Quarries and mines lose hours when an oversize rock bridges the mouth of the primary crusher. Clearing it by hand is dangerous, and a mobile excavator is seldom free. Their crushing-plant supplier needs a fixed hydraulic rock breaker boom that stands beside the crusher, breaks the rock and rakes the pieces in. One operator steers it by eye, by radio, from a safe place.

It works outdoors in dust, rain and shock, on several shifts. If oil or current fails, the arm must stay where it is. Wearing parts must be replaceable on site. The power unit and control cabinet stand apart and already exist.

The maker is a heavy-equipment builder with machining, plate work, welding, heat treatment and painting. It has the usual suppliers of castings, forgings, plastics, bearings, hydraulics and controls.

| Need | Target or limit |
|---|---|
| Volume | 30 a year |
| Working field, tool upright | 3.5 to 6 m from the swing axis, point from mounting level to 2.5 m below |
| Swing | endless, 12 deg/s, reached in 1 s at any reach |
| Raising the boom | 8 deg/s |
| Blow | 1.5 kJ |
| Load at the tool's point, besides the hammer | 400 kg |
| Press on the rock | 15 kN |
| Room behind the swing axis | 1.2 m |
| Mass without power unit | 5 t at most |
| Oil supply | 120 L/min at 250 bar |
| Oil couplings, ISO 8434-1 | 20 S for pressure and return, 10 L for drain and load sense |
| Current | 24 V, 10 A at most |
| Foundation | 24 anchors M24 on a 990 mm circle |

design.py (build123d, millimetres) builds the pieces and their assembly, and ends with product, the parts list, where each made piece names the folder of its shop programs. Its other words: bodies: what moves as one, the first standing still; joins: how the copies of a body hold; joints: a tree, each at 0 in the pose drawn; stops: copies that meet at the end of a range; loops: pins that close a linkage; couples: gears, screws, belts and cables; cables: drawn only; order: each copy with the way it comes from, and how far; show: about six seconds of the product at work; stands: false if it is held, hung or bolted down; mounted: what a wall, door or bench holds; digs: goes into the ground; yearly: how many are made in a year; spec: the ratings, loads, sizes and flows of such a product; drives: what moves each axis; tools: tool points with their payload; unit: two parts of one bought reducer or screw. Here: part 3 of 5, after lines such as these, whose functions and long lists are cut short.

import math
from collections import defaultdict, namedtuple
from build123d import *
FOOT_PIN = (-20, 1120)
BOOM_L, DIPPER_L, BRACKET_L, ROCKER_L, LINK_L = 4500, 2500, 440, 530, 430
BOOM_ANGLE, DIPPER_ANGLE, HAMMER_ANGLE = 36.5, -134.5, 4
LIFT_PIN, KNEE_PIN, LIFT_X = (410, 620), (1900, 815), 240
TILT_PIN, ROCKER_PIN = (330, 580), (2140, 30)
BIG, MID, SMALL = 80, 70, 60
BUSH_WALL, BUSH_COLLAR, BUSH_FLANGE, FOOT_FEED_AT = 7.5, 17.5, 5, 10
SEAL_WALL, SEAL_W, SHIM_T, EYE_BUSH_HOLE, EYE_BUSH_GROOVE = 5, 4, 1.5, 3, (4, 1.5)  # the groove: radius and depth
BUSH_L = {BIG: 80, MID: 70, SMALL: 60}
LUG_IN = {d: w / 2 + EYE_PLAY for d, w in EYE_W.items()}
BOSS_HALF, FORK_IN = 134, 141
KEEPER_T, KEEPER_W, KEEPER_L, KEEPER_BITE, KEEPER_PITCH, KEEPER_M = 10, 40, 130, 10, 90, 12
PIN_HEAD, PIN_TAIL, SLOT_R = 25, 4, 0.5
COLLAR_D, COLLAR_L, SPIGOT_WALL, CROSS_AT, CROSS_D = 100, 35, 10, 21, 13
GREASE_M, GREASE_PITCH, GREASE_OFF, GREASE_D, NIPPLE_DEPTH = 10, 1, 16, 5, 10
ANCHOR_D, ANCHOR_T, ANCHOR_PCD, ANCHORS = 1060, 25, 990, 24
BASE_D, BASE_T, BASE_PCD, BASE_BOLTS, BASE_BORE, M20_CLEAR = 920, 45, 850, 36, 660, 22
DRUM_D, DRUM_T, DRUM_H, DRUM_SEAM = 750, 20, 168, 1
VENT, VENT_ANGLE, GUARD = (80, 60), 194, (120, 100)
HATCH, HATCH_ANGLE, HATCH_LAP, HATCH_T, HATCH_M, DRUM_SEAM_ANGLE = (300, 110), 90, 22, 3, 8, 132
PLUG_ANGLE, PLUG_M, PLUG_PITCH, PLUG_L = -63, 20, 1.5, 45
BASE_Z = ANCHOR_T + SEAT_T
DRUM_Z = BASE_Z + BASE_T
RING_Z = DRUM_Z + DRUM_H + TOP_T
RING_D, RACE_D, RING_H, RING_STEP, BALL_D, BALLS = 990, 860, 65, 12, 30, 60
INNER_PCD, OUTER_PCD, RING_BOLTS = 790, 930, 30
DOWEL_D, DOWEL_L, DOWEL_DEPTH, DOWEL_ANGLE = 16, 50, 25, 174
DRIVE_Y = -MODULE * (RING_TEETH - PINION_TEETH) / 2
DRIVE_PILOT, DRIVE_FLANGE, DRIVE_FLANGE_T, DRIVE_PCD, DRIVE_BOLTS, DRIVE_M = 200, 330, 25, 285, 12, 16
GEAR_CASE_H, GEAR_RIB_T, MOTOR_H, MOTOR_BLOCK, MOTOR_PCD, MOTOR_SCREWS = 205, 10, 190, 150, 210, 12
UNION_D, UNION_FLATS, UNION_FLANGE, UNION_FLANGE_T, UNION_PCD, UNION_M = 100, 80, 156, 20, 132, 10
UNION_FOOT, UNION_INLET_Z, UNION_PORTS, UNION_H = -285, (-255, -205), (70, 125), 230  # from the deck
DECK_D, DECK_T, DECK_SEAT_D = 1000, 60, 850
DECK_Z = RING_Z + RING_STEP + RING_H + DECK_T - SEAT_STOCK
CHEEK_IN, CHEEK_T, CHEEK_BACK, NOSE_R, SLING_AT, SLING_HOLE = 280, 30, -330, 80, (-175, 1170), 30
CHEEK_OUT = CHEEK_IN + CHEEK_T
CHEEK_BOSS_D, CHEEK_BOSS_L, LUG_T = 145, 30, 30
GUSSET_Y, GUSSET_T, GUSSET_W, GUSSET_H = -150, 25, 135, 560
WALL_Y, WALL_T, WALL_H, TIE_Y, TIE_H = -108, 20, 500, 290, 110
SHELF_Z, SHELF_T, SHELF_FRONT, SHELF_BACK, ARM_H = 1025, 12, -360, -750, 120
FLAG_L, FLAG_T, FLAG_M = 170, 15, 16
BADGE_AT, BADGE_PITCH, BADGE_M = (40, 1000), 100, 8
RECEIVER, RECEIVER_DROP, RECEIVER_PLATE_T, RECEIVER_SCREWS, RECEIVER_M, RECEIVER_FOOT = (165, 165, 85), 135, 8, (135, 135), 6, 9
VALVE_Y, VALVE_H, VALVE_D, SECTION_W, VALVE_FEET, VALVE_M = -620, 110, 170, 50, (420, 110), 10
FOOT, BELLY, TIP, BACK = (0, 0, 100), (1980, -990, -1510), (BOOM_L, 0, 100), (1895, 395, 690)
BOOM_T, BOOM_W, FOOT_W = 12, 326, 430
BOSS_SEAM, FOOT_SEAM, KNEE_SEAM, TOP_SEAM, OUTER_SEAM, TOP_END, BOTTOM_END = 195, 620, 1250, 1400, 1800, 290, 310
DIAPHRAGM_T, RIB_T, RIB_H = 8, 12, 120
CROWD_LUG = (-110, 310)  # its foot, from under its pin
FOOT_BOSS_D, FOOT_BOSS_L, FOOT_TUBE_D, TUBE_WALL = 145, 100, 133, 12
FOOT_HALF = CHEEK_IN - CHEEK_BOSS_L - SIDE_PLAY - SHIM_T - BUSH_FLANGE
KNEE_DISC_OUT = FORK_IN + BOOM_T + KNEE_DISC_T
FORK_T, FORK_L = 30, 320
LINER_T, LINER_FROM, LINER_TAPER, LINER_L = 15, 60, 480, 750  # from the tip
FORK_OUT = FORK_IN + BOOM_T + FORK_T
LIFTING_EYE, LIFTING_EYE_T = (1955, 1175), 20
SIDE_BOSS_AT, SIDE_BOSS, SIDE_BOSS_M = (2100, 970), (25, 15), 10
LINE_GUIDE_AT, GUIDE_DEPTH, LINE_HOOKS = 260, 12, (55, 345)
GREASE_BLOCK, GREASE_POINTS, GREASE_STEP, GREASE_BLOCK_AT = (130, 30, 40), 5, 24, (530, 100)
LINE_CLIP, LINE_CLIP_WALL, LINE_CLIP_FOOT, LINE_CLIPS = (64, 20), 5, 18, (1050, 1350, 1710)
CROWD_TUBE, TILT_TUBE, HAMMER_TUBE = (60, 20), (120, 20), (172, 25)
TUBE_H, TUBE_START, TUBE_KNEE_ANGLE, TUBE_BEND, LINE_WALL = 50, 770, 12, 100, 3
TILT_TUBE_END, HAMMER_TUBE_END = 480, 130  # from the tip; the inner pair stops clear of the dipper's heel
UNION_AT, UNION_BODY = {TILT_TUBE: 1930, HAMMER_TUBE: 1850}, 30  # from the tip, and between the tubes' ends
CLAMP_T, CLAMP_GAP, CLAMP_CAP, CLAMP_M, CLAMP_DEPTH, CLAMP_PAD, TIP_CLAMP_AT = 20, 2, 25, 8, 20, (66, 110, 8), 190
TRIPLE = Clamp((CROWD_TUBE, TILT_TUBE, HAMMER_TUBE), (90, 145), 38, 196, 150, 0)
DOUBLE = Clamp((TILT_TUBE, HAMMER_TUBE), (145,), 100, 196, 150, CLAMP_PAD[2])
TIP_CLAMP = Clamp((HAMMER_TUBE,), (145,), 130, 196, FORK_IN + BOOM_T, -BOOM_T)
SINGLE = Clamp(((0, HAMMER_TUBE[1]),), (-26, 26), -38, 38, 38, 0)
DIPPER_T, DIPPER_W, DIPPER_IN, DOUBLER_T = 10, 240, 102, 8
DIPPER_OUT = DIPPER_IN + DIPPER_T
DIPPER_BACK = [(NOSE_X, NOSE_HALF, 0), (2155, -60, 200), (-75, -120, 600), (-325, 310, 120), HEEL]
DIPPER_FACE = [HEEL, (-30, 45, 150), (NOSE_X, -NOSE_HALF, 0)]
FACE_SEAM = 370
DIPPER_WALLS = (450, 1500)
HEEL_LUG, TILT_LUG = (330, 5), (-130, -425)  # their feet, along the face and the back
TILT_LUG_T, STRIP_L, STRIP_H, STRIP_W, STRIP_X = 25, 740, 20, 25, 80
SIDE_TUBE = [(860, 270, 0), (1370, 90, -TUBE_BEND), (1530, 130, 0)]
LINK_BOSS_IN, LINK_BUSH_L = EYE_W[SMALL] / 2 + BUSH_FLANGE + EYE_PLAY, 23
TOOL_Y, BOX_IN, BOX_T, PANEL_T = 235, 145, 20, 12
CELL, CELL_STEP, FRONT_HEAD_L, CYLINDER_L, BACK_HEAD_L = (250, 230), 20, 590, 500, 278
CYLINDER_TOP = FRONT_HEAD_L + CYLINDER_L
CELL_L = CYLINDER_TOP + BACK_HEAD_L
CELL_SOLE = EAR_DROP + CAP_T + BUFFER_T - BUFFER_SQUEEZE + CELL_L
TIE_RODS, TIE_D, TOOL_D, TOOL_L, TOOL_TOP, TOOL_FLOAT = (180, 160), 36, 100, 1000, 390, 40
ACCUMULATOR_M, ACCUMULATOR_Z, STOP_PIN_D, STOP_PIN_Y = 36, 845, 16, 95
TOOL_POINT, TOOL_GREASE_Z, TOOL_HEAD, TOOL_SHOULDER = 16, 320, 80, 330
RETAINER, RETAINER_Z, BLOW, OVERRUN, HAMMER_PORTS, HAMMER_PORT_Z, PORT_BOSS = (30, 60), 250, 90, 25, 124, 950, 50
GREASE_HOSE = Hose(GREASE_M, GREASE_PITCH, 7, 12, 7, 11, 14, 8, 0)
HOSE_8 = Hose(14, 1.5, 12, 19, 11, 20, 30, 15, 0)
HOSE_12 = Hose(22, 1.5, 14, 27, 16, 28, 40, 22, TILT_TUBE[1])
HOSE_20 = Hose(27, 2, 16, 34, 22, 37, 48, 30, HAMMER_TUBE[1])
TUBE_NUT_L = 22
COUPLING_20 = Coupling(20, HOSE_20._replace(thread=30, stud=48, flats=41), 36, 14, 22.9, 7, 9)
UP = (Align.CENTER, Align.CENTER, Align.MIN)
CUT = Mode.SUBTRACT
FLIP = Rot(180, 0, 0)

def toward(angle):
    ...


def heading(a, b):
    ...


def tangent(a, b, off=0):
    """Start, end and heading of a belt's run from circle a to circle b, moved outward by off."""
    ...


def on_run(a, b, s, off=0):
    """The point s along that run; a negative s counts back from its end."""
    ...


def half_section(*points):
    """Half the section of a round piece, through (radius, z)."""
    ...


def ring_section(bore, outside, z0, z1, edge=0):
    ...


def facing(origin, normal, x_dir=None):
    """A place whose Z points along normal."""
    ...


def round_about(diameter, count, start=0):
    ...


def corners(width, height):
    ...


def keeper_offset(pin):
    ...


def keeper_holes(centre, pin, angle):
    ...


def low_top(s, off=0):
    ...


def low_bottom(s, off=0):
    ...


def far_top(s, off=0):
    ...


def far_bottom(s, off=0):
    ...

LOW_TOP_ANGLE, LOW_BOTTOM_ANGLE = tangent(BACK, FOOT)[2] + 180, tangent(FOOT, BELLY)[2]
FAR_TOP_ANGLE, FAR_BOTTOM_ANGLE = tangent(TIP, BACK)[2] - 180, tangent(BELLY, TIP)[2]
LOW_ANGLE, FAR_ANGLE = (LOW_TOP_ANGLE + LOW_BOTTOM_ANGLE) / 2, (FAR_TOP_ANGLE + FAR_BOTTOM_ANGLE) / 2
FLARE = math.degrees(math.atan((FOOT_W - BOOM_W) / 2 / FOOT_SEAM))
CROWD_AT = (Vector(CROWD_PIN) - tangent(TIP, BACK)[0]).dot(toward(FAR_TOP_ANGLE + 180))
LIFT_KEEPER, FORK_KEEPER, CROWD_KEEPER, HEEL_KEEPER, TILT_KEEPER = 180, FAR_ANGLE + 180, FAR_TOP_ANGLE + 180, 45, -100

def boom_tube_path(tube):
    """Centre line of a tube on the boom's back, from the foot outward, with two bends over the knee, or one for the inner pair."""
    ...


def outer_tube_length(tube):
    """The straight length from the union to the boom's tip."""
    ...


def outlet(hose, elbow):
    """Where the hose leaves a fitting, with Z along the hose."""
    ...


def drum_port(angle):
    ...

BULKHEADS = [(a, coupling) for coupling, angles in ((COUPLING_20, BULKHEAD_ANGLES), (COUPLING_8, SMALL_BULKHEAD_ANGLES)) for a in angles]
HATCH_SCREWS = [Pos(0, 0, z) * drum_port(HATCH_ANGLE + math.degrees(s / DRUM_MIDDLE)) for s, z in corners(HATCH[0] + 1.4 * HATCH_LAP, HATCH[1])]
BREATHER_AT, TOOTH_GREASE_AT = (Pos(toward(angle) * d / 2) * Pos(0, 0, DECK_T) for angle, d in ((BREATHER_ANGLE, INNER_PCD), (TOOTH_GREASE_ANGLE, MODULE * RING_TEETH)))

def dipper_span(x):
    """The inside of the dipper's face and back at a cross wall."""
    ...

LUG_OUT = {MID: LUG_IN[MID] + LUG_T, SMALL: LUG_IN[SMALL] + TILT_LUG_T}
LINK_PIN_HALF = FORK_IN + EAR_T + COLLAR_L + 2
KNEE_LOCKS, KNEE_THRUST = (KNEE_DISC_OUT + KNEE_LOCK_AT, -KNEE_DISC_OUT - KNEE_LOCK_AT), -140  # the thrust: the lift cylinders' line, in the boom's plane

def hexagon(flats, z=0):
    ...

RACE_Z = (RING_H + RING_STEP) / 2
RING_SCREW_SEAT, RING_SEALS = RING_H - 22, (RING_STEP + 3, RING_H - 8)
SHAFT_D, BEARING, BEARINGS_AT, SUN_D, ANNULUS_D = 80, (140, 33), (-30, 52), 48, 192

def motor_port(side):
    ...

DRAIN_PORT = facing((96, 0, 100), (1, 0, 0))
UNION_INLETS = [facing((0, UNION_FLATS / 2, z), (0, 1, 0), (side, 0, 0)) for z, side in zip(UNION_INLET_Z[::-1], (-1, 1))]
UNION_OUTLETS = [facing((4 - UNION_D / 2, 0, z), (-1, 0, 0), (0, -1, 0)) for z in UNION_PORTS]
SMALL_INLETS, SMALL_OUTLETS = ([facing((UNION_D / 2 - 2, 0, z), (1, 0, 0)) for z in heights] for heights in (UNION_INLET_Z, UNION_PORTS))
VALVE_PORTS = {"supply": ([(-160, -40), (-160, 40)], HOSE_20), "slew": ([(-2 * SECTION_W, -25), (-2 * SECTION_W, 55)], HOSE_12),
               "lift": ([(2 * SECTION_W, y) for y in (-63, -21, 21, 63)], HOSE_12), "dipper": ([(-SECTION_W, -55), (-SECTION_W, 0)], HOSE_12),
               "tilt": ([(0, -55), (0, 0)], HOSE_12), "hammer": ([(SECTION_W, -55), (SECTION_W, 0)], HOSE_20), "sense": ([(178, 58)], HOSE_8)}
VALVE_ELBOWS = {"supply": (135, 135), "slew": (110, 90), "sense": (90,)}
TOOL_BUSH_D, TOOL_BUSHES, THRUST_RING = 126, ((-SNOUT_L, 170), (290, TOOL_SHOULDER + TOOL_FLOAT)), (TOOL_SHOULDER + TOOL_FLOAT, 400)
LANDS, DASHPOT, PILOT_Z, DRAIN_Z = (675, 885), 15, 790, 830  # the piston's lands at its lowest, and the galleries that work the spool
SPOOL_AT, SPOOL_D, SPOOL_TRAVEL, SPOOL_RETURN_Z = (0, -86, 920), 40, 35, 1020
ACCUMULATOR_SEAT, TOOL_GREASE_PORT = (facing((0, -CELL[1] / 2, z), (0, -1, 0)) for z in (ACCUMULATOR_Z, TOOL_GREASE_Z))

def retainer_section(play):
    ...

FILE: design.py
def make_tie_rod():
    with BuildPart() as rod:
        with Locations((0, 0, FRONT_HEAD_L - 150)):
            Cylinder(TIE_D / 2, CELL_L - FRONT_HEAD_L + 75, align=UP)
        extrude(hexagon(50, CELL_L - 75), amount=45)
    return rod.part


def make_hammer_piston():
    """At rest in its dashpot; it starts once the rock has pushed the tool up against it."""
    nose, waist, tail = TOOL_TOP + TOOL_FLOAT - OVERRUN, (LANDS[0] + 70, LANDS[0] + 130), CYLINDER_TOP + 25
    with BuildPart() as piston:
        revolve(half_section((0, nose), (42, nose), (47.5, nose + 6), (47.5, LANDS[0]), (55, LANDS[0]), (55, waist[0]), (50, waist[0]), (50, waist[1]), (55, waist[1]), (55, LANDS[1]),
                             (45, LANDS[1]), (45, tail), (0, tail)), Axis.Z)
    return piston.part


def make_hammer_spool():
    """Its waist joins the upper room to the pressure when it is down, as drawn, and to the return when it is up."""
    # The step that lets the pilot overcome the pressure under it is left out
    length, waist = CYLINDER_TOP - SPOOL_AT[2] - SPOOL_TRAVEL, SPOOL_RETURN_Z + 8 - SPOOL_AT[2] - SPOOL_TRAVEL
    with BuildPart() as spool:
        Cylinder(SPOOL_D / 2 - 0.05, length, align=UP)
        revolve(ring_section(26, SPOOL_D, waist - 50, waist), Axis.Z, mode=CUT)
        revolve(ring_section(26, SPOOL_D, length - 8, length), Axis.Z, mode=CUT)
    return spool.part


def make_accumulator():
    with BuildPart() as dome:
        revolve(half_section((0, -20), (ACCUMULATOR_M / 2, -20), (ACCUMULATOR_M / 2, 0), (72, 0), (72, 26), (52, 26), (46, 42), (28, 52), (0, 54)), Axis.Z)
        revolve(half_section((0, 8), (44, 12), (44, 24), (38, 37), (24, 44), (0, 46)), Axis.Z, mode=CUT)
        with Locations((0, 0, 26)), PolarLocations(62, 10):
            Cylinder(7, 10, align=UP)
        Hole(4, 20)
    return dome.part


def make_tool_bush(span):
    with BuildPart() as bush:
        revolve(ring_section(TOOL_D + 0.4, TOOL_BUSH_D, *span, 1), Axis.Z)
        with Locations(TOOL_GREASE_PORT):
            Hole(GREASE_D / 2, CELL[1] / 2)
    return bush.part


def make_thrust_ring():
    """Takes the arm's feed force from the tool's shoulder into the front head."""
    (low, high), r, head = THRUST_RING, TOOL_D / 2, TOOL_HEAD / 2
    with BuildPart() as ring:
        revolve(half_section((r, low), (TOOL_BUSH_D / 2, low), (TOOL_BUSH_D / 2, high), (head + 1, high), (head + 1, low + r - head - 1)), Axis.Z)
    return ring.part


def make_retainer():
    with BuildPart() as retainer:
        extrude(retainer_section(0), amount=STOP_PIN_Y - STOP_PIN_D / 2 - 0.2, both=True)
    return retainer.part


def make_stop_pin():
    with BuildPart() as pin:
        Cylinder(STOP_PIN_D / 2, CELL[0] - 10)
    return pin.part


def make_tool():
    """Hangs on its retainers; the rock pushes it up until its shoulder meets the thrust ring, with the slots' lower ends still clear."""
    r, head, tip, travel = TOOL_D / 2, TOOL_HEAD / 2, TOOL_TOP - TOOL_L, TOOL_FLOAT + 10
    with BuildPart() as tool:
        revolve(half_section((0, tip), (TOOL_POINT / 2, tip), (r, tip + 170), (r, TOOL_SHOULDER), (head, TOOL_SHOULDER + r - head), (head, TOOL_TOP - 3), (head - 3, TOOL_TOP), (0, TOOL_TOP)), Axis.Z)
        with BuildSketch(Plane.XZ):
            with Locations((0, RETAINER_Z - travel / 2)), GridLocations(TOOL_D, 0, 2, 1):
                SlotOverall(RETAINER[1] + travel + 0.1, RETAINER[0] + 0.1, rotation=90)
        extrude(amount=TOOL_D, both=True, mode=CUT)
    return tool.part


# ---- Where the pieces stand, what joins them and in what order they go together

places, bodies, place_of = defaultdict(list), defaultdict(list), {}
# Welds are MAG seams, drawn without their beads, and the butt seams of plates without their ground bevels
# Bolts are of class 8.8, those of the slewing ring and the hammer's flange 10.9. All threads that have no lock nut are set with thread locker.
joins, joints, loops, stops, cables, flows = [], [], [], [], [], []
RIGHT, LEFT, ABOVE, BELOW, AHEAD, BEHIND = (1, 0, 0), (-1, 0, 0), (0, 0, 1), (0, 0, -1), (0, 1, 0), (0, -1, 0)
TURN = Rot(0, 180, 0)

TURRET = facing((0, 0, 0), RIGHT, AHEAD)
BOOM = TURRET * Pos(*FOOT_PIN) * Rot(0, 0, BOOM_ANGLE)
DIPPER = BOOM * Pos(BOOM_L, 0) * Rot(0, 0, DIPPER_ANGLE)
HAMMER = DIPPER * Pos(DIPPER_L, 0) * Rot(0, 0, HAMMER_ANGLE)
LINK_PIN = tuple(Vector(DIPPER_L, 0) + toward(90 + HAMMER_ANGLE) * BRACKET_L)[:2]
DIAGONAL = math.dist(ROCKER_PIN, LINK_PIN)
ROCKER_ANGLE = heading(ROCKER_PIN, LINK_PIN) + math.degrees(math.acos((ROCKER_L**2 + DIAGONAL**2 - LINK_L**2) / (2 * ROCKER_L * DIAGONAL)))
KNUCKLE_PIN = tuple(Vector(ROCKER_PIN) + toward(ROCKER_ANGLE) * ROCKER_L)[:2]
ROCKER = DIPPER * Pos(*ROCKER_PIN) * Rot(0, 0, ROCKER_ANGLE)
LINK = DIPPER * Pos(*KNUCKLE_PIN) * Rot(0, 0, heading(KNUCKLE_PIN, LINK_PIN))
BOX = HAMMER * Pos(0, TOOL_Y)
POWER_CELL = BOX * facing((CELL_SOLE, 0, 0), (-1, 0, 0), (0, 0, 1))
DRUM, DECK, DRIVE = Pos(0, 0, DRUM_Z), Pos(0, 0, DECK_Z), Pos(0, DRIVE_Y, DECK_Z)
# The hammer hangs through an opening in the platform that the pedestal is bolted to. The floor is the rock under its point, and the platform is left out
PLATFORM = Pos(0, 0, -(POWER_CELL * Pos(0, TOOL_POINT / 2, TOOL_TOP - TOOL_L)).position.Z)


def spot(at, x=0, y=0, z=0):
    return tuple((at * Pos(x, y, z)).position)


def on_site(point):
    return spot(PLATFORM, *point)


def way(at, x=0, y=0, z=0):
    return tuple((Vector(spot(at, x, y, z)) - at.position).normalized())


def sides(at, inner, thickness):
    """A plate on the right and one on the left."""
    return at * Pos(0, 0, inner), at * Pos(0, 0, -inner - thickness)


def ends(at, z):
    """A round piece on the right and one on the left, each facing outward."""
    return at * Pos(0, 0, z), at * TURN * Pos(0, 0, z)


def across(at, point, angle):
    """A plate with its X across the link and its Y at angle."""
    return at * Pos(*point[:2]) * Rot(0, 0, angle) * facing((0, 0, 0), (0, 1, 0), (0, 0, 1))


def lying(at, point, angle):
    """A plate with its Y across the link and its X at angle."""
    return at * Pos(*point[:2]) * Rot(0, 0, angle) * facing((0, 0, 0), (0, 1, 0), (1, 0, 0))


def middle(a, b):
    return tuple((Vector(a) + Vector(b)) / 2)


def put(body, piece, *where):
    names = [f"{piece}-{len(places[piece]) + k + 1}" for k in range(len(where))]
    places[piece] += where
    bodies[body] += names
    place_of.update(zip(names, where))
    return names


def join(kind, these, those):
    joins.extend([a, b, kind] for a in these for b in those)


def join_each(kind, these, those):
    joins.extend([a, b, kind] for a, b in zip(these, those))


def first(copies):
    return [{"put": copies}]


def step(copies, direction, travel):
    return [{"put": copies, "from": list(direction), "travel": travel}]


def sprung(copies, how="opened"):
    return [{"put": c, "in_place": how} for c in copies]


def from_sides(copies, travel):
    return step(copies[:1], RIGHT, travel) + step(copies[1:], LEFT, travel)


def axially(copies, travel, sign=1):
    """Each copy comes along its own Z; those that are parallel come in one step."""
    ways = defaultdict(list)
    for name in copies:
        ways[tuple(round(v, 6) + 0.0 for v in way(place_of[name], z=sign))].append(name)
    return [s for direction, names in ways.items() for s in step(names, direction, travel)]


def from_outside(copies, direction, travel, centre=(0, 0, 0), ways=(RIGHT, LEFT, AHEAD, BEHIND)):
    """Bolts on a circle come in sideways, each from its nearest side, and then along their holes."""
    sides = defaultdict(list)
    for name in copies:
        sides[max(ways, key=lambda w: Vector(w).dot(place_of[name].position - Vector(centre)))].append(name)
    return [{"put": names, "path": [tuple(Vector(direction) * travel), tuple(Vector(side) * 500)]} for side, names in sides.items()]


def group(name, steps):
    return [{"group": name, "steps": steps}]


def hinge(name, on, moves, at, **more):
    joints.append({"name": name, "type": "hinge", "on": on, "moves": moves, "at": on_site(at.position), "axis": RIGHT, **more})


def bush(body, piece, pin, seats, where, shim=False):
    """Presses a bush with its dust seal into each seat."""
    bushes = put(body, piece, *where)
    seals = put(body, f"Dust seal {pin}", *[at * Pos(0, 0, BUSH_FLANGE - SEAL_W) for at in where])
    join_each("press", bushes, seats)
    join_each("press", seals, bushes)
    shims = put(body, f"Shim {pin}", *[at * Pos(0, 0, BUSH_FLANGE) for at in where]) if shim else []
    return axially(bushes, (BUSH_L[pin] if shim else LINK_BUSH_L) + 5) + axially(seals, 20) + axially(shims, 20)


def dowels(body, seat, where):
    """Two dowels, pressed half their length into a seat, from the side that their Z points to."""
    pins = put(body, "Dowel", *[at * Pos(0, 0, -DOWEL_DEPTH) for at in where])
    join("press", pins, seat)
    return axially(pins, DOWEL_L)


def nipples(body, at, front, back):
    return axially(put(body, "Pin nipple", at * Pos(0, GREASE_OFF, front), at * Pos(0, GREASE_OFF, -back) * TURN), 30)


def keeper_pin(body, piece, pin, at, angle, face, side=-1):
    """A pin that comes from one side and is held by a bar in its slot."""
    at = at * Rot(0, 0, angle) * (FLIP if side < 0 else Pos())
    shaft, keeper = put(body, piece, at), put(body, "Keeper", at * Pos(keeper_offset(pin), 0, face))
    bolts = put(body, "Bolt M12x30", *[hole * Pos(0, 0, face + KEEPER_T) for hole in (at * h for h in keeper_holes((0, 0), pin, 0))])
    steps = axially(shaft, 2 * face + 20) + step(keeper, way(at, x=1), 25) + axially(bolts, 40)
    return steps + (nipples(body, at, face + PIN_HEAD, face + PIN_TAIL) if pin == BIG else [])


def cross_bolts(body, collars, height=CROSS_AT, d=COLLAR_D):
    """A bolt and lock nut through each collar and its pin."""
    seats = [place_of[c] * facing((0, 0, height), (side, 0, 0), (0, 1, 0)) * Pos(0, 0, d / 2) for c, way_up in collars for side in (way_up, -way_up)]
    return [s for bolt, nut in zip(seats[::2], seats[1::2]) for s in axially(put(body, f"Bolt M12x{d + 20}", bolt), d + 30) + axially(put(body, "Lock nut M12", nut), 30)]


def link_pin(body, pin, at, collars):
    shaft = put(body, f"Link pin {pin}", at)
    return axially(shaft, 2 * LINK_PIN_HALF + 10) + cross_bolts(body, zip(collars, (-1, 1))) + nipples(body, at, LINK_PIN_HALF, LINK_PIN_HALF)


def fit(body, hose, *where, elbow=False, tubes=None):
    """Hose ends; gives their steps, and the places where the hoses leave them."""
    size = {GREASE_HOSE: "4", HOSE_8: "8", HOSE_12: "12", HOSE_20: "20"}[hose]
    names = put(body, f"{'Tube' if tubes else 'Hose'} {'elbow' if elbow else 'end'} {size}", *where)
    join_each("crimp", names, tubes or [])
    return axially(names, 30), [(body, at * outlet(hose, elbow)) for at in where]


def run(d, start, *through, end):
    """A hose or cable from one outlet through points (body, place) into another."""
    points = [(start[0], start[1].position), *[(body, Vector(p)) for body, p in through], (end[0], end[1].position)]
    ways = [way(start[1], z=1), *[tuple(((b[1] - a[1]).normalized() + (c[1] - b[1]).normalized()).normalized()) for a, b, c in zip(points, points[1:], points[2:])], way(end[1], z=-1)]
    cables.append({"d": d, "finish": "black rubber", "through": [[body, on_site(p), w] for (body, p), w in zip(points, ways)]})


BULKHEAD_LEANS = (-90, 125, 60, 60)


def bulkhead(angle, coupling, lean):
    """The places of a bulkhead's inner elbow, which leans so far from upright, of its lock nut and of its outer end."""
    port, corner = DRUM * drum_port(angle), coupling.hose.flats / math.sqrt(3)
    shoulder = port * Pos(0, 0, math.sqrt((DRUM_D / 2 - DRUM_T) ** 2 - corner**2) - DRUM_D / 2)
    return shoulder * FLIP * Rot(0, 0, lean), port, shoulder * Pos(0, 0, coupling.hose.stud + TUBE_NUT_L - coupling.engaged)

def build_pedestal():
    anchor_ring, seat = put("pedestal", "Anchor ring", Pos()), put("pedestal", "Seat ring", Pos(0, 0, ANCHOR_T))
    anchors = put("pedestal", "Anchor", *round_about(ANCHOR_PCD, ANCHORS))
    flange, drum = put("pedestal", "Base flange", Pos(0, 0, BASE_Z)), put("pedestal", "Drum", DRUM)
    top, bar = put("pedestal", "Ring flange", DRUM * Pos(0, 0, DRUM_H)), put("pedestal", "Union bar", DRUM * Pos(0, 0, DRUM_H + 10))
    chord = math.sqrt((DRUM_D / 2 - DRUM_T) ** 2 - (GUARD[0] / 2) ** 2)
    guard = put("pedestal", "Vent guard", DRUM * Rot(0, 0, VENT_ANGLE) * facing((chord, 0, DRUM_H / 2), LEFT, AHEAD))
    join("weld", seat, anchor_ring)
    join("weld", drum, flange + top + guard)
    join("weld", bar, top)
    bolts = put("pedestal", "Bolt M20x75", *[DRUM * at for at in round_about(BASE_PCD, BASE_BOLTS)])
    seats = [(coupling.size, bulkhead(angle, coupling, lean)) for (angle, coupling), lean in zip(BULKHEADS, BULKHEAD_LEANS)]
    inner, nuts, outer = ([put("pedestal", f"Bulkhead {piece} {size}", where[k])[0] for size, where in seats] for k, piece in enumerate(("elbow", "nut", "fitting")))
    plug = put("pedestal", "Supply plug", DRUM * drum_port(PLUG_ANGLE))
    at = Pos(0, 0, RING_Z)
    ring = put("pedestal", "Inner ring", at) + put("pedestal", "Ring balls", at) + put("turret", "Outer ring", at) + put("turret", "Ring seal", *[at * Pos(0, 0, z + 0.25) for z in RING_SEALS])
    screws = put("pedestal", "Screw M20x80", *[at * Pos(0, 0, RING_SCREW_SEAT) * hole for hole in round_about(INNER_PCD, RING_BOLTS)])
    greasers = put("turret", "Grease nipple", *[at * port * facing((0, 0, RACE_Z), RIGHT) for port in round_about(RING_D, 3, 6)])
    joints.append({"name": "slew", "type": "hinge", "on": "pedestal", "moves": "turret", "at": on_site((0, 0, RING_Z + RACE_Z)), "axis": ABOVE})
    inward = [(name, Vector(way(place_of[name], z=1)) * 60) for name in inner]
    elbows = [{"put": [name], "path": [tuple(out), tuple(Vector(0, -190, DRUM_Z + DRUM_H / 2) - place_of[name].position - out), (0, 0, 300)]} for name, out in inward]
    return (first(anchor_ring) + step(seat, ABOVE, 50) + step(anchors, ABOVE, 80)
            + group("pedestal", first(flange) + step(drum, ABOVE, 50) + step(guard, ABOVE, 150) + step(top, ABOVE, 50) + step(bar, ABOVE, 50)) + step(["@pedestal"], ABOVE, 100)
            + from_outside(bolts, ABOVE, 80) + elbows + axially(nuts, 40) + axially(outer + plug, 60)
            + dowels("pedestal", top, [at * hole for hole in round_about(INNER_PCD, 2, DOWEL_ANGLE)]) + step(ring, ABOVE, 100) + step(screws, ABOVE, 110) + axially(greasers, 20)
            + dowels("turret", ring[2:3], [at * Pos(0, 0, RING_STEP + RING_H) * hole for hole in round_about(OUTER_PCD, 2, DOWEL_ANGLE)]))


# The loops from the bulkheads to the union's spindle: pressure, return, case drain and load sense
UNION_LOOPS = ([(-240, -220, 230), (-280, -80, 250), (-210, 45, 260)], [(215, -225, 120), (265, -105, 125), (215, 40, 185)], [(275, -115, 270), (195, -15, 245)], [(290, -75, 275), (200, -5, 280)])


def build_union():
    """It drops through the deck. Its lower hoses are made up through the hatch that its main ports face, and come loose at the wall from outside."""
    steps = step(put("pedestal", "Union spindle", DECK) + put("turret", "Union housing", DECK), ABOVE, 300)
    steps += step(put("turret", "Bolt M10x35", *[DECK * Pos(0, 0, UNION_FLANGE_T) * at for at in round_about(UNION_PCD, 4, 45)]), ABOVE, 40)
    for port, (angle, coupling), lean, loop in list(zip(UNION_INLETS + SMALL_INLETS, BULKHEADS, BULKHEAD_LEANS, UNION_LOOPS))[::-1]:
        hose = HOSE_20 if coupling is COUPLING_20 else HOSE_8
        (fitted,), (inlet,) = fit("pedestal", hose, DECK * port, elbow=hose is HOSE_20)
        steps.append({"put": fitted["put"], "path": [tuple(Vector(way(port, z=1)) * 20), (0, 100, 0), (0, 0, DRUM_Z + DRUM_H / 2 - inlet[1].position.Z), (0, 400, 0)]})
        run(hose.d, ("pedestal", bulkhead(angle, coupling, lean)[0] * outlet(coupling.hose, True)), *[("pedestal", p) for p in loop], end=inlet)
    run(12, ("pedestal", DRUM * drum_port(PLUG_ANGLE) * Pos(0, 0, -PLUG_L) * FLIP), ("pedestal", (85, -165, 170)), ("pedestal", (25, -50, 115)), end=("pedestal", DECK * Pos(0, 0, UNION_FOOT) * FLIP))
    return steps + step(put("pedestal", "Hatch", DRUM), AHEAD, 150) + axially(put("pedestal", "Bolt M8x16", *[DRUM * at * Pos(0, 0, HATCH_T) for at in HATCH_SCREWS]), 30)


# Pressure and return, from the valve bank down the turret's left side to the union
SUPPLY_LOOPS = ([(-290, -540, 1155), (-350, -505, 990), (-300, -445, 780), (-220, -335, 615), (-135, -200, 550)], [(-295, -455, 1150), (-355, -430, 980), (-300, -395, 775), (-215, -310, 655), (-135, -200, 605)])


def build_turret():
    deck = put("turret", "Deck", Pos(0, 0, DECK_Z - DECK_T))
    cheeks = put("turret", "Cheek", *sides(TURRET, CHEEK_IN, CHEEK_T))
    bosses = put("turret", "Cheek boss", *ends(TURRET * Pos(*FOOT_PIN), CHEEK_IN - CHEEK_BOSS_L))
    lugs = put("turret", "Lift lug", *sides(TURRET, LIFT_X - LUG_OUT[MID], LUG_T))
    tie, wall = (put("turret", piece, facing((0, y + WALL_T, DECK_Z), BEHIND, RIGHT)) for piece, y in (("Lug tie", TIE_Y - WALL_T), ("Turret wall", WALL_Y)))
    gussets = put("turret", "Turret gusset", facing((CHEEK_OUT, GUSSET_Y + GUSSET_T, DECK_Z), BEHIND, RIGHT), facing((-CHEEK_OUT, GUSSET_Y, DECK_Z), AHEAD, LEFT))
    arms, shelf = put("turret", "Shelf arm", *sides(TURRET, CHEEK_IN - SHELF_T, SHELF_T)), put("turret", "Shelf", Pos(0, 0, SHELF_Z))
    join("weld", deck, cheeks + lugs + tie + wall + gussets)
    join("weld", wall, cheeks)
    join("weld", tie, lugs)
    join("weld", shelf, arms)
    for pair in (bosses, gussets, arms):
        join_each("weld", pair, cheeks)
    steps = group("turret", first(deck) + step(lugs, ABOVE, 50) + step(tie, ABOVE, 200) + step(wall, ABOVE, 50) + from_sides(cheeks, 100) + step(bosses, ABOVE, 200)
                  + from_sides(gussets, 100) + step(arms, BEHIND, 200) + step(shelf, ABOVE, 50)) + step(["@turret"], ABOVE, 350)
    # The outer ring's dowels are reamed in one set-up with the drive's pilot, and so fix the pinion's backlash.
    steps += from_outside(put("turret", "Bolt M20x95", *[Pos(0, 0, RING_Z + RING_STEP) * at * FLIP for at in round_about(OUTER_PCD, RING_BOLTS)]), BELOW, 100)
    steps += sprung([put("turret", "Edge trim", place_of[wall[0]])])
    steps += build_union() + step(put("turret", "Breather", place_of[deck[0]] * BREATHER_AT) + put("turret", "Grease nipple", place_of[deck[0]] * TOOTH_GREASE_AT), ABOVE, 30)
    motor = DRIVE * Pos(0, 0, GEAR_CASE_H)
    drive = (put("turret", "Gear case", DRIVE) + put("turret", "Pinion bearing", *[DRIVE * Pos(0, 0, z) for z in BEARINGS_AT]) + put("turret", "Pinion seal", DRIVE * Pos(0, 0, -44))
             + put("pinion", "Pinion shaft", DRIVE) + put("first stage", "First stage", DRIVE)
             + put("turret", "Motor case", motor) + put("turret", "Slew brake", motor) + put("slew motor", "Motor rotor", motor) + put("turret", "Brake pipe", motor * TURRET))
    join("crimp", ["Brake pipe-1"], ["Motor case-1"])
    for name in ("pinion", "first stage", "slew motor"):
        joints.append({"name": name, "type": "hinge", "on": "turret", "moves": name, "at": on_site(DRIVE.position), "axis": ABOVE})
    steps += [{"put": drive, "path": [[0, 0, 130], [0, -700, 0]]}]
    bolts = put("turret", "Bolt M16x60", *[DRIVE * Pos(0, 0, DRIVE_FLANGE_T) * at for at in round_about(DRIVE_PCD, DRIVE_BOLTS, 15)])
    steps += step(bolts[:DRIVE_BOLTS // 2], ABOVE, 65) + from_outside(bolts[DRIVE_BOLTS // 2:], ABOVE, 65, ways=[BEHIND])
    valve = Pos(0, VALVE_Y, SHELF_Z + SHELF_T)
    feet = [valve * Pos(x, y, 12) for x, y in corners(*VALVE_FEET)]
    steps += step(put("turret", "Valve bank", valve), ABOVE, 50) + step(put("turret", "Washer M10", *feet), ABOVE, 40) + step(put("turret", "Bolt M10x25", *[at * Pos(0, 0, 2) for at in feet]), ABOVE, 40)
    left, right = (facing((side * CHEEK_OUT, *BADGE_AT), (side, 0, 0), (0, side, 0)) for side in (-1, 1))
    box = left * Pos(0, -RECEIVER_DROP, RECEIVER_PLATE_T)
    steps += axially(put("turret", "Receiver plate", left) + put("turret", "Name plate", right), 30)
    steps += axially(put("turret", "Bolt M8x20", *[at * Pos(x, 0, t) for at, t in ((left, RECEIVER_PLATE_T), (right, SHIM_T)) for x in (-BADGE_PITCH / 2, BADGE_PITCH / 2)]), 30)
    steps += axially([put("turret", f"Receiver {part}", box)[0] for part in ("box", "lid", "window", "board", "plug", "aerial")], 50)
    steps += axially(put("turret", "Screw M6x16", *[box * Pos(x, y, RECEIVER_FOOT) for x, y in corners(*RECEIVER_SCREWS)]), 100)
    plugs = [("turret", box * facing((x, -RECEIVER[1] / 2 - 90, 32), (0, -1, 0))) for x in (-17, 17)]
    run(12, plugs[0], ("turret", (-325, 45, 620)), ("turret", (-250, 30, 590)), ("turret", (-150, 30, 705)), ("turret", (-55, 10, 780)), end=("turret", DECK * Pos(0, 0, UNION_H)))
    run(12, plugs[1], ("turret", (-325, 5, 600)), ("turret", (-250, -10, 560)), ("turret", (-200, -100, 640)), ("turret", (-235, -230, 860)), ("turret", (-245, -320, 1060)),
        ("turret", (-255, -480, 1090)), ("turret", (-250, -740, 1092)), end=("turret", facing((-2 * SECTION_W - 19, VALVE_Y - VALVE_D / 2 - 40, SHELF_Z + SHELF_T + 80), LEFT)))
    ports = {}
    for name, (where, hose) in VALVE_PORTS.items():
        turns = VALVE_ELBOWS.get(name, [0] * len(where))
        fitted, ports[name] = fit("turret", hose, *[valve * Pos(x, y, VALVE_H) * Rot(0, 0, turn) for (x, y), turn in zip(where, turns)], elbow=name in VALVE_ELBOWS)
        steps += fitted
    fitted, feeds = fit("turret", HOSE_20, *[DECK * at for at in UNION_OUTLETS], elbow=True)
    for port, loop, feed in zip(ports["supply"], SUPPLY_LOOPS, feeds):
        run(HOSE_20.d, port, *[("turret", p) for p in loop], end=feed)
    run(12, ("turret", valve * Pos(142, 35, VALVE_H)), ("turret", spot(valve, 150, 35, 295)), ("turret", spot(valve, 170, -35, 360)), ("turret", spot(valve, 185, -98, 292)), end=("turret", valve * Pos(175, -45, VALVE_H + 50)))  # pilot line
    more, motor_ports = fit("turret", HOSE_12, motor * motor_port(-1), motor * motor_port(1), elbow=True)
    run(HOSE_12.d, ports["slew"][0], ("turret", (-155, -425, 1170)), ("turret", (-140, -310, 1070)), end=motor_ports[0])
    run(HOSE_12.d, ports["slew"][1], ("turret", (10, -335, 1145)), ("turret", (90, -285, 1030)), end=motor_ports[1])
    (small,), (drain, *outlets) = fit("turret", HOSE_8, motor * DRAIN_PORT, *[DECK * at for at in SMALL_OUTLETS])
    run(HOSE_8.d, drain, ("turret", (215, -270, 735)), ("turret", (230, -220, 615)), ("turret", (210, -125, 560)), ("turret", (160, -30, 545)), end=outlets[0])
    run(HOSE_8.d, ports["sense"][0], ("turret", (200, -395, 1130)), ("turret", (225, -310, 1020)), ("turret", (230, -230, 810)), ("turret", (210, -140, 680)), ("turret", (175, -40, 615)), end=outlets[1])
    return steps + fitted + more + from_outside(small["put"][:1], RIGHT, 20, ways=[BEHIND]) + from_outside(small["put"][1:], RIGHT, 20, ways=[ABOVE]), ports


def clamp_tubes(body, kind, clamp, where, tubes):
    """Gives the bases to weld on, and the steps that fit caps and bolts."""
    where = [at * Pos(0, 0, -CLAMP_T / 2) for at in where]
    bases, caps = put(body, f"{kind} clamp base", *where), put(body, f"{kind} clamp cap", *where)
    bolts = put(body, "Bolt M8x40", *[at * facing((x, TUBE_H + CLAMP_CAP, CLAMP_T / 2), (0, 1, 0)) for at in where for x in clamp.bolts])
    for cap, held in zip(caps, tubes):
        join("clamp", held, [cap])
    return bases, [s for cap in caps for s in step([cap], way(place_of[cap], y=1), 30)] + axially(bolts, 50)


def on_back(point, angle):
    """Places on the boom's back, right and left: X across, Y up from the plate."""
    at = BOOM * Pos(*point[:2]) * Rot(0, 0, angle) * facing((0, 0, 0), (-1, 0, 0), (0, 0, 1))
    return [at, at * TURN]


def build_boom():
    """Built on its back, so that ribs and cross walls are welded to top and sides before the bottom closes the box."""
    wrap, knee_top, bottom = (put("boom", piece, BOOM) for piece in ("Foot wrap", "Knee top", "Boom bottom"))
    lower_top, outer_top = put("boom", "Lower top", lying(BOOM, low_top(FOOT_SEAM), LOW_TOP_ANGLE)), put("boom", "Outer top", lying(BOOM, far_top(OUTER_SEAM), FAR_TOP_ANGLE))
    lower, knee, outer = (put("boom", piece, *sides(BOOM, FORK_IN, BOOM_T)) for piece in ("Lower side", "Knee side", "Outer side"))
    liners = put("boom", "Fork liner", *sides(BOOM, FORK_IN - LINER_T, LINER_T))
    flared = FORK_IN + BOOM_T / 2 + (FOOT_W - BOOM_W) / 2 - 1
    foot, foot_ends = (put("boom", piece, *[BOOM * Rot(0, 0, LOW_ANGLE) * Pos(0, 0, s * flared) * Rot(0, s * FLARE, 0) * Pos(0, 0, -BOOM_T / 2) for s in (1, -1)]) for piece in ("Foot side", "Foot end"))
    walls = [put("boom", piece, across(BOOM, middle(low_top(s), low_bottom(s)), LOW_ANGLE - 90)) for piece, s in (("Foot diaphragm", FOOT_SEAM + 40), ("Knee diaphragm", KNEE_SEAM + 40))]
    walls += [put("boom", piece, across(BOOM, middle(far_top(s), far_bottom(s)), FAR_ANGLE + 90)) for piece, s in (("Outer diaphragm", OUTER_SEAM - 60), ("Fork wall", FORK_L))]
    ribs = put("boom", "Boom rib", *[across(BOOM, far_top(CROWD_AT + s, -RIB_H / 2), FAR_TOP_ANGLE + 90) for s in (CROWD_LUG[0], CROWD_LUG[1] - RIB_T)])
    foot_bosses = put("boom", "Foot boss", *ends(BOOM * Rot(0, 0, LOW_TOP_ANGLE), FOOT_HALF - FOOT_BOSS_L))
    foot_tube = put("boom", "Foot tube", BOOM * Pos(0, 0, FOOT_BOSS_L - FOOT_HALF))
    at = BOOM * Pos(*KNEE_PIN)
    knee_tube, discs = put("boom", "Knee tube", at * Pos(0, 0, -KNEE_DISC_OUT)), put("boom", "Knee disc", *ends(at, FORK_IN + BOOM_T))
    knee_bosses, side_bosses = put("boom", "Knee boss", *ends(at * Rot(0, 0, KNEE_THRUST + 90), KNEE_DISC_OUT)), put("boom", "Side boss", *ends(BOOM * Pos(*SIDE_BOSS_AT), FORK_IN + BOOM_T))
    forks = put("boom", "Fork plate", *sides(BOOM * Pos(BOOM_L, 0) * Rot(0, 0, FAR_ANGLE), FORK_IN + BOOM_T, FORK_T))
    lugs, eye = put("boom", "Crowd lug", *sides(BOOM, LUG_IN[MID], LUG_T)), put("boom", "Lifting eye", BOOM * Pos(0, 0, -LIFTING_EYE_T / 2))
    guides = put("boom", "Line guide", *[at * Pos(25, 0, -CLAMP_T / 2) for at in on_back(low_top(LINE_GUIDE_AT, BOOM_T), LOW_TOP_ANGLE)])
    clips = put("boom", "Line clip", *[on_back(low_top(s, BOOM_T), LOW_TOP_ANGLE)[0] for s in LINE_CLIPS])
    hooks = put("boom", "Line clip", *[BOOM * Pos(*low_top(s, BOOM_T)[:2], -KEEPER_T / 2) * Rot(0, 0, LOW_TOP_ANGLE) for s in LINE_HOOKS])
    block_at = BOOM * Pos(*low_top(GREASE_BLOCK_AT[0], BOOM_T)[:2], GREASE_BLOCK_AT[1]) * Rot(0, 0, LOW_TOP_ANGLE)
    block = put("boom", "Grease block", block_at)
    tubes = {tube: put("boom", f"{name} line", BOOM * Pos(0, 0, tube[0]), BOOM * Pos(0, 0, -tube[0])) for name, tube in (("Dipper", CROWD_TUBE), ("Tilt", TILT_TUBE), ("Hammer", HAMMER_TUBE))}
    def along_back(s, x):
        return BOOM * Pos(*far_top(s, BOOM_T + TUBE_H)[:2]) * Rot(0, 0, FAR_TOP_ANGLE) * facing((0, 0, x), (1, 0, 0), (0, 1, 0))

    unions, outer_tubes = {}, {}
    for name, tube in (("tilt", TILT_TUBE), ("hammer", HAMMER_TUBE)):
        unions[tube] = put("boom", f"Tube union {tube[1]}", *[along_back(UNION_AT[tube], s * tube[0]) for s in (1, -1)])
        outer_tubes[tube] = put("boom", f"Outer {name} line", *[along_back(UNION_AT[tube] - UNION_BODY / 2, s * tube[0]) for s in (1, -1)])
        join_each("crimp", unions[tube] * 2, tubes[tube] + outer_tubes[tube])
    rows = on_back(low_top(TUBE_START + 110, BOOM_T), LOW_TOP_ANGLE) + on_back(tuple(Vector(BACK[:2]) + toward(TUBE_KNEE_ANGLE + 90) * (BACK[2] + BOOM_T)), TUBE_KNEE_ANGLE)
    triples, capped = clamp_tubes("boom", "Triple", TRIPLE, rows, [[tubes[t][k % 2] for t in TRIPLE.tubes] for k in range(4)])
    rows = [at for s in (OUTER_SEAM - 65, 1080, TILT_TUBE_END + 60) for at in on_back(far_top(s, BOOM_T), FAR_TOP_ANGLE)]
    pads = put("boom", "Clamp pad", *[at * facing(((DOUBLE.left + DOUBLE.foot) / 2, 0, 0), (0, 1, 0), (1, 0, 0)) for at in rows])
    doubles, more = clamp_tubes("boom", "Double", DOUBLE, rows, [[outer_tubes[t][k % 2] for t in DOUBLE.tubes] for k in range(6)])
    tips, last = clamp_tubes("boom", "Tip", TIP_CLAMP, on_back(far_top(TIP_CLAMP_AT, BOOM_T), FAR_TOP_ANGLE), [[t] for t in outer_tubes[HAMMER_TUBE]])
    for these, those in ((bottom, lower + knee + outer + walls[3] + wrap), (walls[0], lower), (walls[1], knee), (walls[2], outer), (walls[3], liners), (wrap, foot + foot_ends + lower_top + guides + hooks + block),
                         (lower_top, lower + knee + knee_top + walls[0] + walls[1] + triples[:2] + clips[:2]), (knee_top, knee + outer_top + lugs + ribs + eye + triples[2:] + clips[2:]),
                         (outer_top, outer + walls[2] + walls[3] + pads), (foot_tube, foot_bosses), (knee_tube, knee + discs), (ribs, knee)):
        join("weld", these, those)
    for these, those in ((foot_ends, foot), (foot, lower), (lower, knee), (knee, outer), (foot_bosses, foot_ends), (discs, knee), (knee_bosses, discs), (side_bosses, knee), (forks, outer), (liners, outer),
                         (doubles, pads), (tips, outer)):
        join_each("weld", these, those)
    up, low_up, far_up = way(BOOM, y=1), way(BOOM * Rot(0, 0, LOW_TOP_ANGLE), y=1), way(BOOM * Rot(0, 0, FAR_TOP_ANGLE), y=1)
    down, back = way(BOOM, y=-1), way(BOOM * Rot(0, 0, LOW_ANGLE), x=-1)
    steps = (first(knee_top) + step(lower_top, low_up, 50) + step(outer_top, far_up, 50) + step(ribs + sum(walls[:3], []), down, 50) + from_sides(knee, 50) + from_sides(lower, 50) + from_sides(outer, 50)
             + step(liners, down, 350) + step(walls[3], down, 300) + step(knee_tube, RIGHT, 340) + step(bottom, down, 100)
             + group("boom foot", first(foot_tube) + axially(foot_bosses, 50) + from_sides(foot_ends, 100) + step(foot, way(BOOM * Rot(0, 0, LOW_ANGLE), x=1), 50) + step(wrap, back, 800)) + step(["@boom foot"], back, 100)
             + axially(discs + side_bosses, 30) + axially(knee_bosses, 50) + from_sides(forks, 50) + step(lugs + pads + tips, far_up, 50) + step(doubles, far_up, 50) + step(eye + triples[2:], up, 50)
             + step(guides + clips + hooks + block + triples[:2], low_up, 50))
    steps += bush("boom", "Bush 80", BIG, foot_bosses, ends(BOOM * Rot(0, 0, LOW_TOP_ANGLE), FOOT_HALF), shim=True)
    holes = [block_at * Pos(GREASE_STEP * (k - 2), GREASE_BLOCK[1] - 12) for k in range(GREASE_POINTS)]
    fitted, greased = fit("boom", GREASE_HOSE, *[at * TURN for at in holes])
    steps += fitted + axially(put("boom", "Grease nipple", *[at * Pos(0, 0, GREASE_BLOCK[2]) for at in holes]), 20)
    low = BOOM * Pos(*tangent(BACK, FOOT, BOOM_T)[1]) * Rot(0, 0, LOW_TOP_ANGLE)
    fitted, feet = fit("boom", GREASE_HOSE, *[place_of[b] * facing((0, FOOT_BOSS_D / 2, FOOT_BOSS_L - FOOT_FEED_AT), (0, 1, 0), (s, 0, 0)) for b, s in zip(foot_bosses, (1, -1))], elbow=True)
    for start, foot_end, s in zip(greased, feet, (1, -1)):
        run(GREASE_HOSE.d, start, ("boom", spot(low, 440, 18, 12 * s + 4)), ("boom", spot(low, 345, 14, 12 * s)), ("boom", spot(low, 250, 16, 14 * s)), ("boom", spot(low, 150, 26, 150 * s)), ("boom", spot(low, 90, 14, 228 * s)), end=foot_end)

    def laid(pairs, *moves):
        """Tubes come in from the sides, under the dipper cylinder's pipes, and the inner ones first."""
        return [{"put": [name], "path": [tuple(move) for move in (*moves, Vector(side) * 400)]} for pair in pairs.values() for name, side in zip(pair, (RIGHT, LEFT))]

    slid, lowered = Vector(way(along_back(0, 0), z=1)) * 30, Vector(far_up) * 38
    piping = laid(tubes, Vector(up) * 45) + capped + laid(unions, slid, lowered) + laid(outer_tubes, slid, lowered) + more + last
    starts, finishes = {}, {}
    for tube, names in tubes.items():
        hose, path = HOSE_20 if tube == HAMMER_TUBE else HOSE_12, boom_tube_path(tube)
        low_end, far_end = (BOOM * Pos(*p[:2]) * Rot(0, 0, angle) for p, angle in ((path[0], LOW_TOP_ANGLE), (path[-1], tangent(*path[-2:])[2])))
        if tube in outer_tubes:
            far_end *= Pos(UNION_BODY + outer_tube_length(tube), 0)
        made, starts[tube] = fit("boom", hose, *[low_end * facing((0, 0, s * tube[0]), (-1, 0, 0), (0, 1, 0)) for s in (1, -1)], elbow=True, tubes=names)
        more, finishes[tube] = fit("boom", hose, *[far_end * facing((0, 0, s * tube[0]), (1, 0, 0), (0, 1, 0)) for s in (1, -1)], tubes=outer_tubes.get(tube, names))
        piping += made + more
    hinge("boom", "turret", "boom", BOOM, range=[-78.6, 20])
    pin, flag = put("turret", "Foot pin", TURRET * Pos(*FOOT_PIN) * FLIP), put("turret", "Pin flag", TURRET * Pos(*FOOT_PIN) * FLIP * Pos(0, 0, CHEEK_OUT))
    join("weld", pin, flag)
    bolt = put("turret", "Bolt M16x40", place_of[flag[0]] * Pos(-FLAG_L, 0, FLAG_T))
    steps = (group("boom", steps + fitted) + step(["@boom"], ABOVE, 400) + group("foot pin", first(pin) + step(flag, LEFT, 40)) + step(["@foot pin"], LEFT, 650) + axially(bolt, 50))
    return steps, piping, starts, finishes, greased[2:], knee_bosses


def build_dipper():
    """The long face goes on last, so that the ribs under the lugs and the cross walls are welded through its opening."""
    plates = put("dipper", "Dipper side", *sides(DIPPER, DIPPER_IN, DIPPER_T))
    slope = tangent(*DIPPER_FACE[1:])[2]
    back, heel_face = put("dipper", "Dipper back", DIPPER), put("dipper", "Heel face", DIPPER)
    face = put("dipper", "Dipper face", lying(DIPPER, on_run(*DIPPER_FACE[1:], FACE_SEAM, DIPPER_T), slope))
    walls = [put("dipper", f"{name} dipper wall", across(DIPPER, (x + DIAPHRAGM_T, sum(dipper_span(x)) / 2), 90))[0] for name, x in zip(("Upper", "Lower"), DIPPER_WALLS)]
    under_lugs = ((DIPPER_FACE[:2], HEEL_LUG[0] - RIB_T), (DIPPER_BACK[1:3], TILT_LUG[0] - RIB_T))
    ribs = put("dipper", "Dipper rib", *[across(DIPPER, on_run(*edge, s, -RIB_H / 2), tangent(*edge)[2] - 90) for edge, s in under_lugs])
    doublers = put("dipper", "Dipper doubler", *sides(DIPPER, DIPPER_OUT, DOUBLER_T))
    pivots = (DIPPER, DIPPER * Pos(*ROCKER_PIN), DIPPER * Pos(DIPPER_L, 0))
    bosses = [put("dipper", f"{name} boss", at * Pos(0, 0, -BOSS_HALF))[0] for name, at in zip(("Elbow", "Rocker", "Nose"), pivots)]
    heel, lugs = put("dipper", "Heel lug", *sides(DIPPER, LUG_IN[MID], LUG_T)), put("dipper", "Tilt lug", *sides(DIPPER, LUG_IN[SMALL], TILT_LUG_T))
    strips = put("dipper", "Wear strip", *[DIPPER * Pos(*on_run(*DIPPER_FACE[1:], -s - STRIP_L, DIPPER_T)[:2], z) * Rot(0, 0, slope) * FLIP * Pos(0, 0, -STRIP_W / 2) for s, z in ((70, STRIP_X), (150, 0), (70, -STRIP_X))])
    at = [DIPPER * Pos(*on_run(*SIDE_TUBE[:2], s)) * Rot(0, 0, tangent(*SIDE_TUBE[:2])[2]) for s in (170, 440)]
    tubes = put("dipper", "Side line", *[DIPPER * Pos(0, 0, s * (DIPPER_OUT + TUBE_H)) for s in (1, -1)])
    bases, capped = clamp_tubes("dipper", "Single", SINGLE, [a * facing((0, 0, s * DIPPER_OUT), (s, 0, 0), (0, 1, 0)) for s in (1, -1) for a in at], [[t] for t in tubes for _ in at])
    join("weld", plates, back + heel_face + face + walls + ribs + bosses)
    join("weld", heel_face, back + ribs[:1] + heel)
    join("weld", face, heel_face + strips + bosses[2:])
    join("weld", back, walls + ribs[1:] + lugs + bosses[2:])
    join_each("weld", doublers * 2 + bases, plates + bosses[:1] * 2 + [p for p in plates for _ in at])
    out, under = way(DIPPER, y=1), way(DIPPER, y=-1)
    steps = (first(back) + step(ribs[1:], under, 50) + group("heel", first(heel_face) + step(ribs[:1], out, 50)) + step(["@heel"], way(DIPPER, -1, -1), 100) + from_sides(plates, 50)
             + step(walls, under, 600) + step(face, way(place_of[face[0]], z=-1), 50) + step(bosses, RIGHT, 280) + from_sides(doublers, 40)
             + step(heel, way(DIPPER, -1, -1), 50) + step(lugs, out, 50) + step(strips, under, 50) + step(bases[:2], RIGHT, 30) + step(bases[2:], LEFT, 30))
    for at, pin, boss in zip(pivots, (BIG, SMALL, MID), bosses):
        steps += bush("dipper", f"Bush {pin}", pin, [boss] * 2, ends(at, BOSS_HALF), shim=True)
    top, low = ([DIPPER * Pos(*p[:2], s * (DIPPER_OUT + TUBE_H)) * Rot(0, 0, angle) * facing((0, 0, 0), (1, 0, 0), (0, s if hand else 1, 0)) for s in (1, -1)]
                for p, angle, hand in ((SIDE_TUBE[0], tangent(*SIDE_TUBE[:2])[2] + 180, False), (SIDE_TUBE[-1], tangent(*SIDE_TUBE[1:])[2], True)))
    fitted, inlets = fit("dipper", HOSE_20, *top, elbow=True, tubes=tubes)
    valves = put("dipper", "Ball valve", *low)
    join_each("crimp", valves, tubes)
    more, outlets = fit("dipper", HOSE_20, *[at * Pos(0, 0, 60) for at in low])
    steps += from_sides(tubes, 30) + capped + fitted + axially(valves, 30) + more
    hinge("dipper", "boom", "dipper", DIPPER, range=[-18.8, 96])
    steps = group("dipper", steps) + step(["@dipper"], AHEAD, 700) + keeper_pin("boom", "Elbow pin", BIG, BOOM * Pos(BOOM_L, 0), FORK_KEEPER, FORK_OUT)
    return steps, inlets, outlets
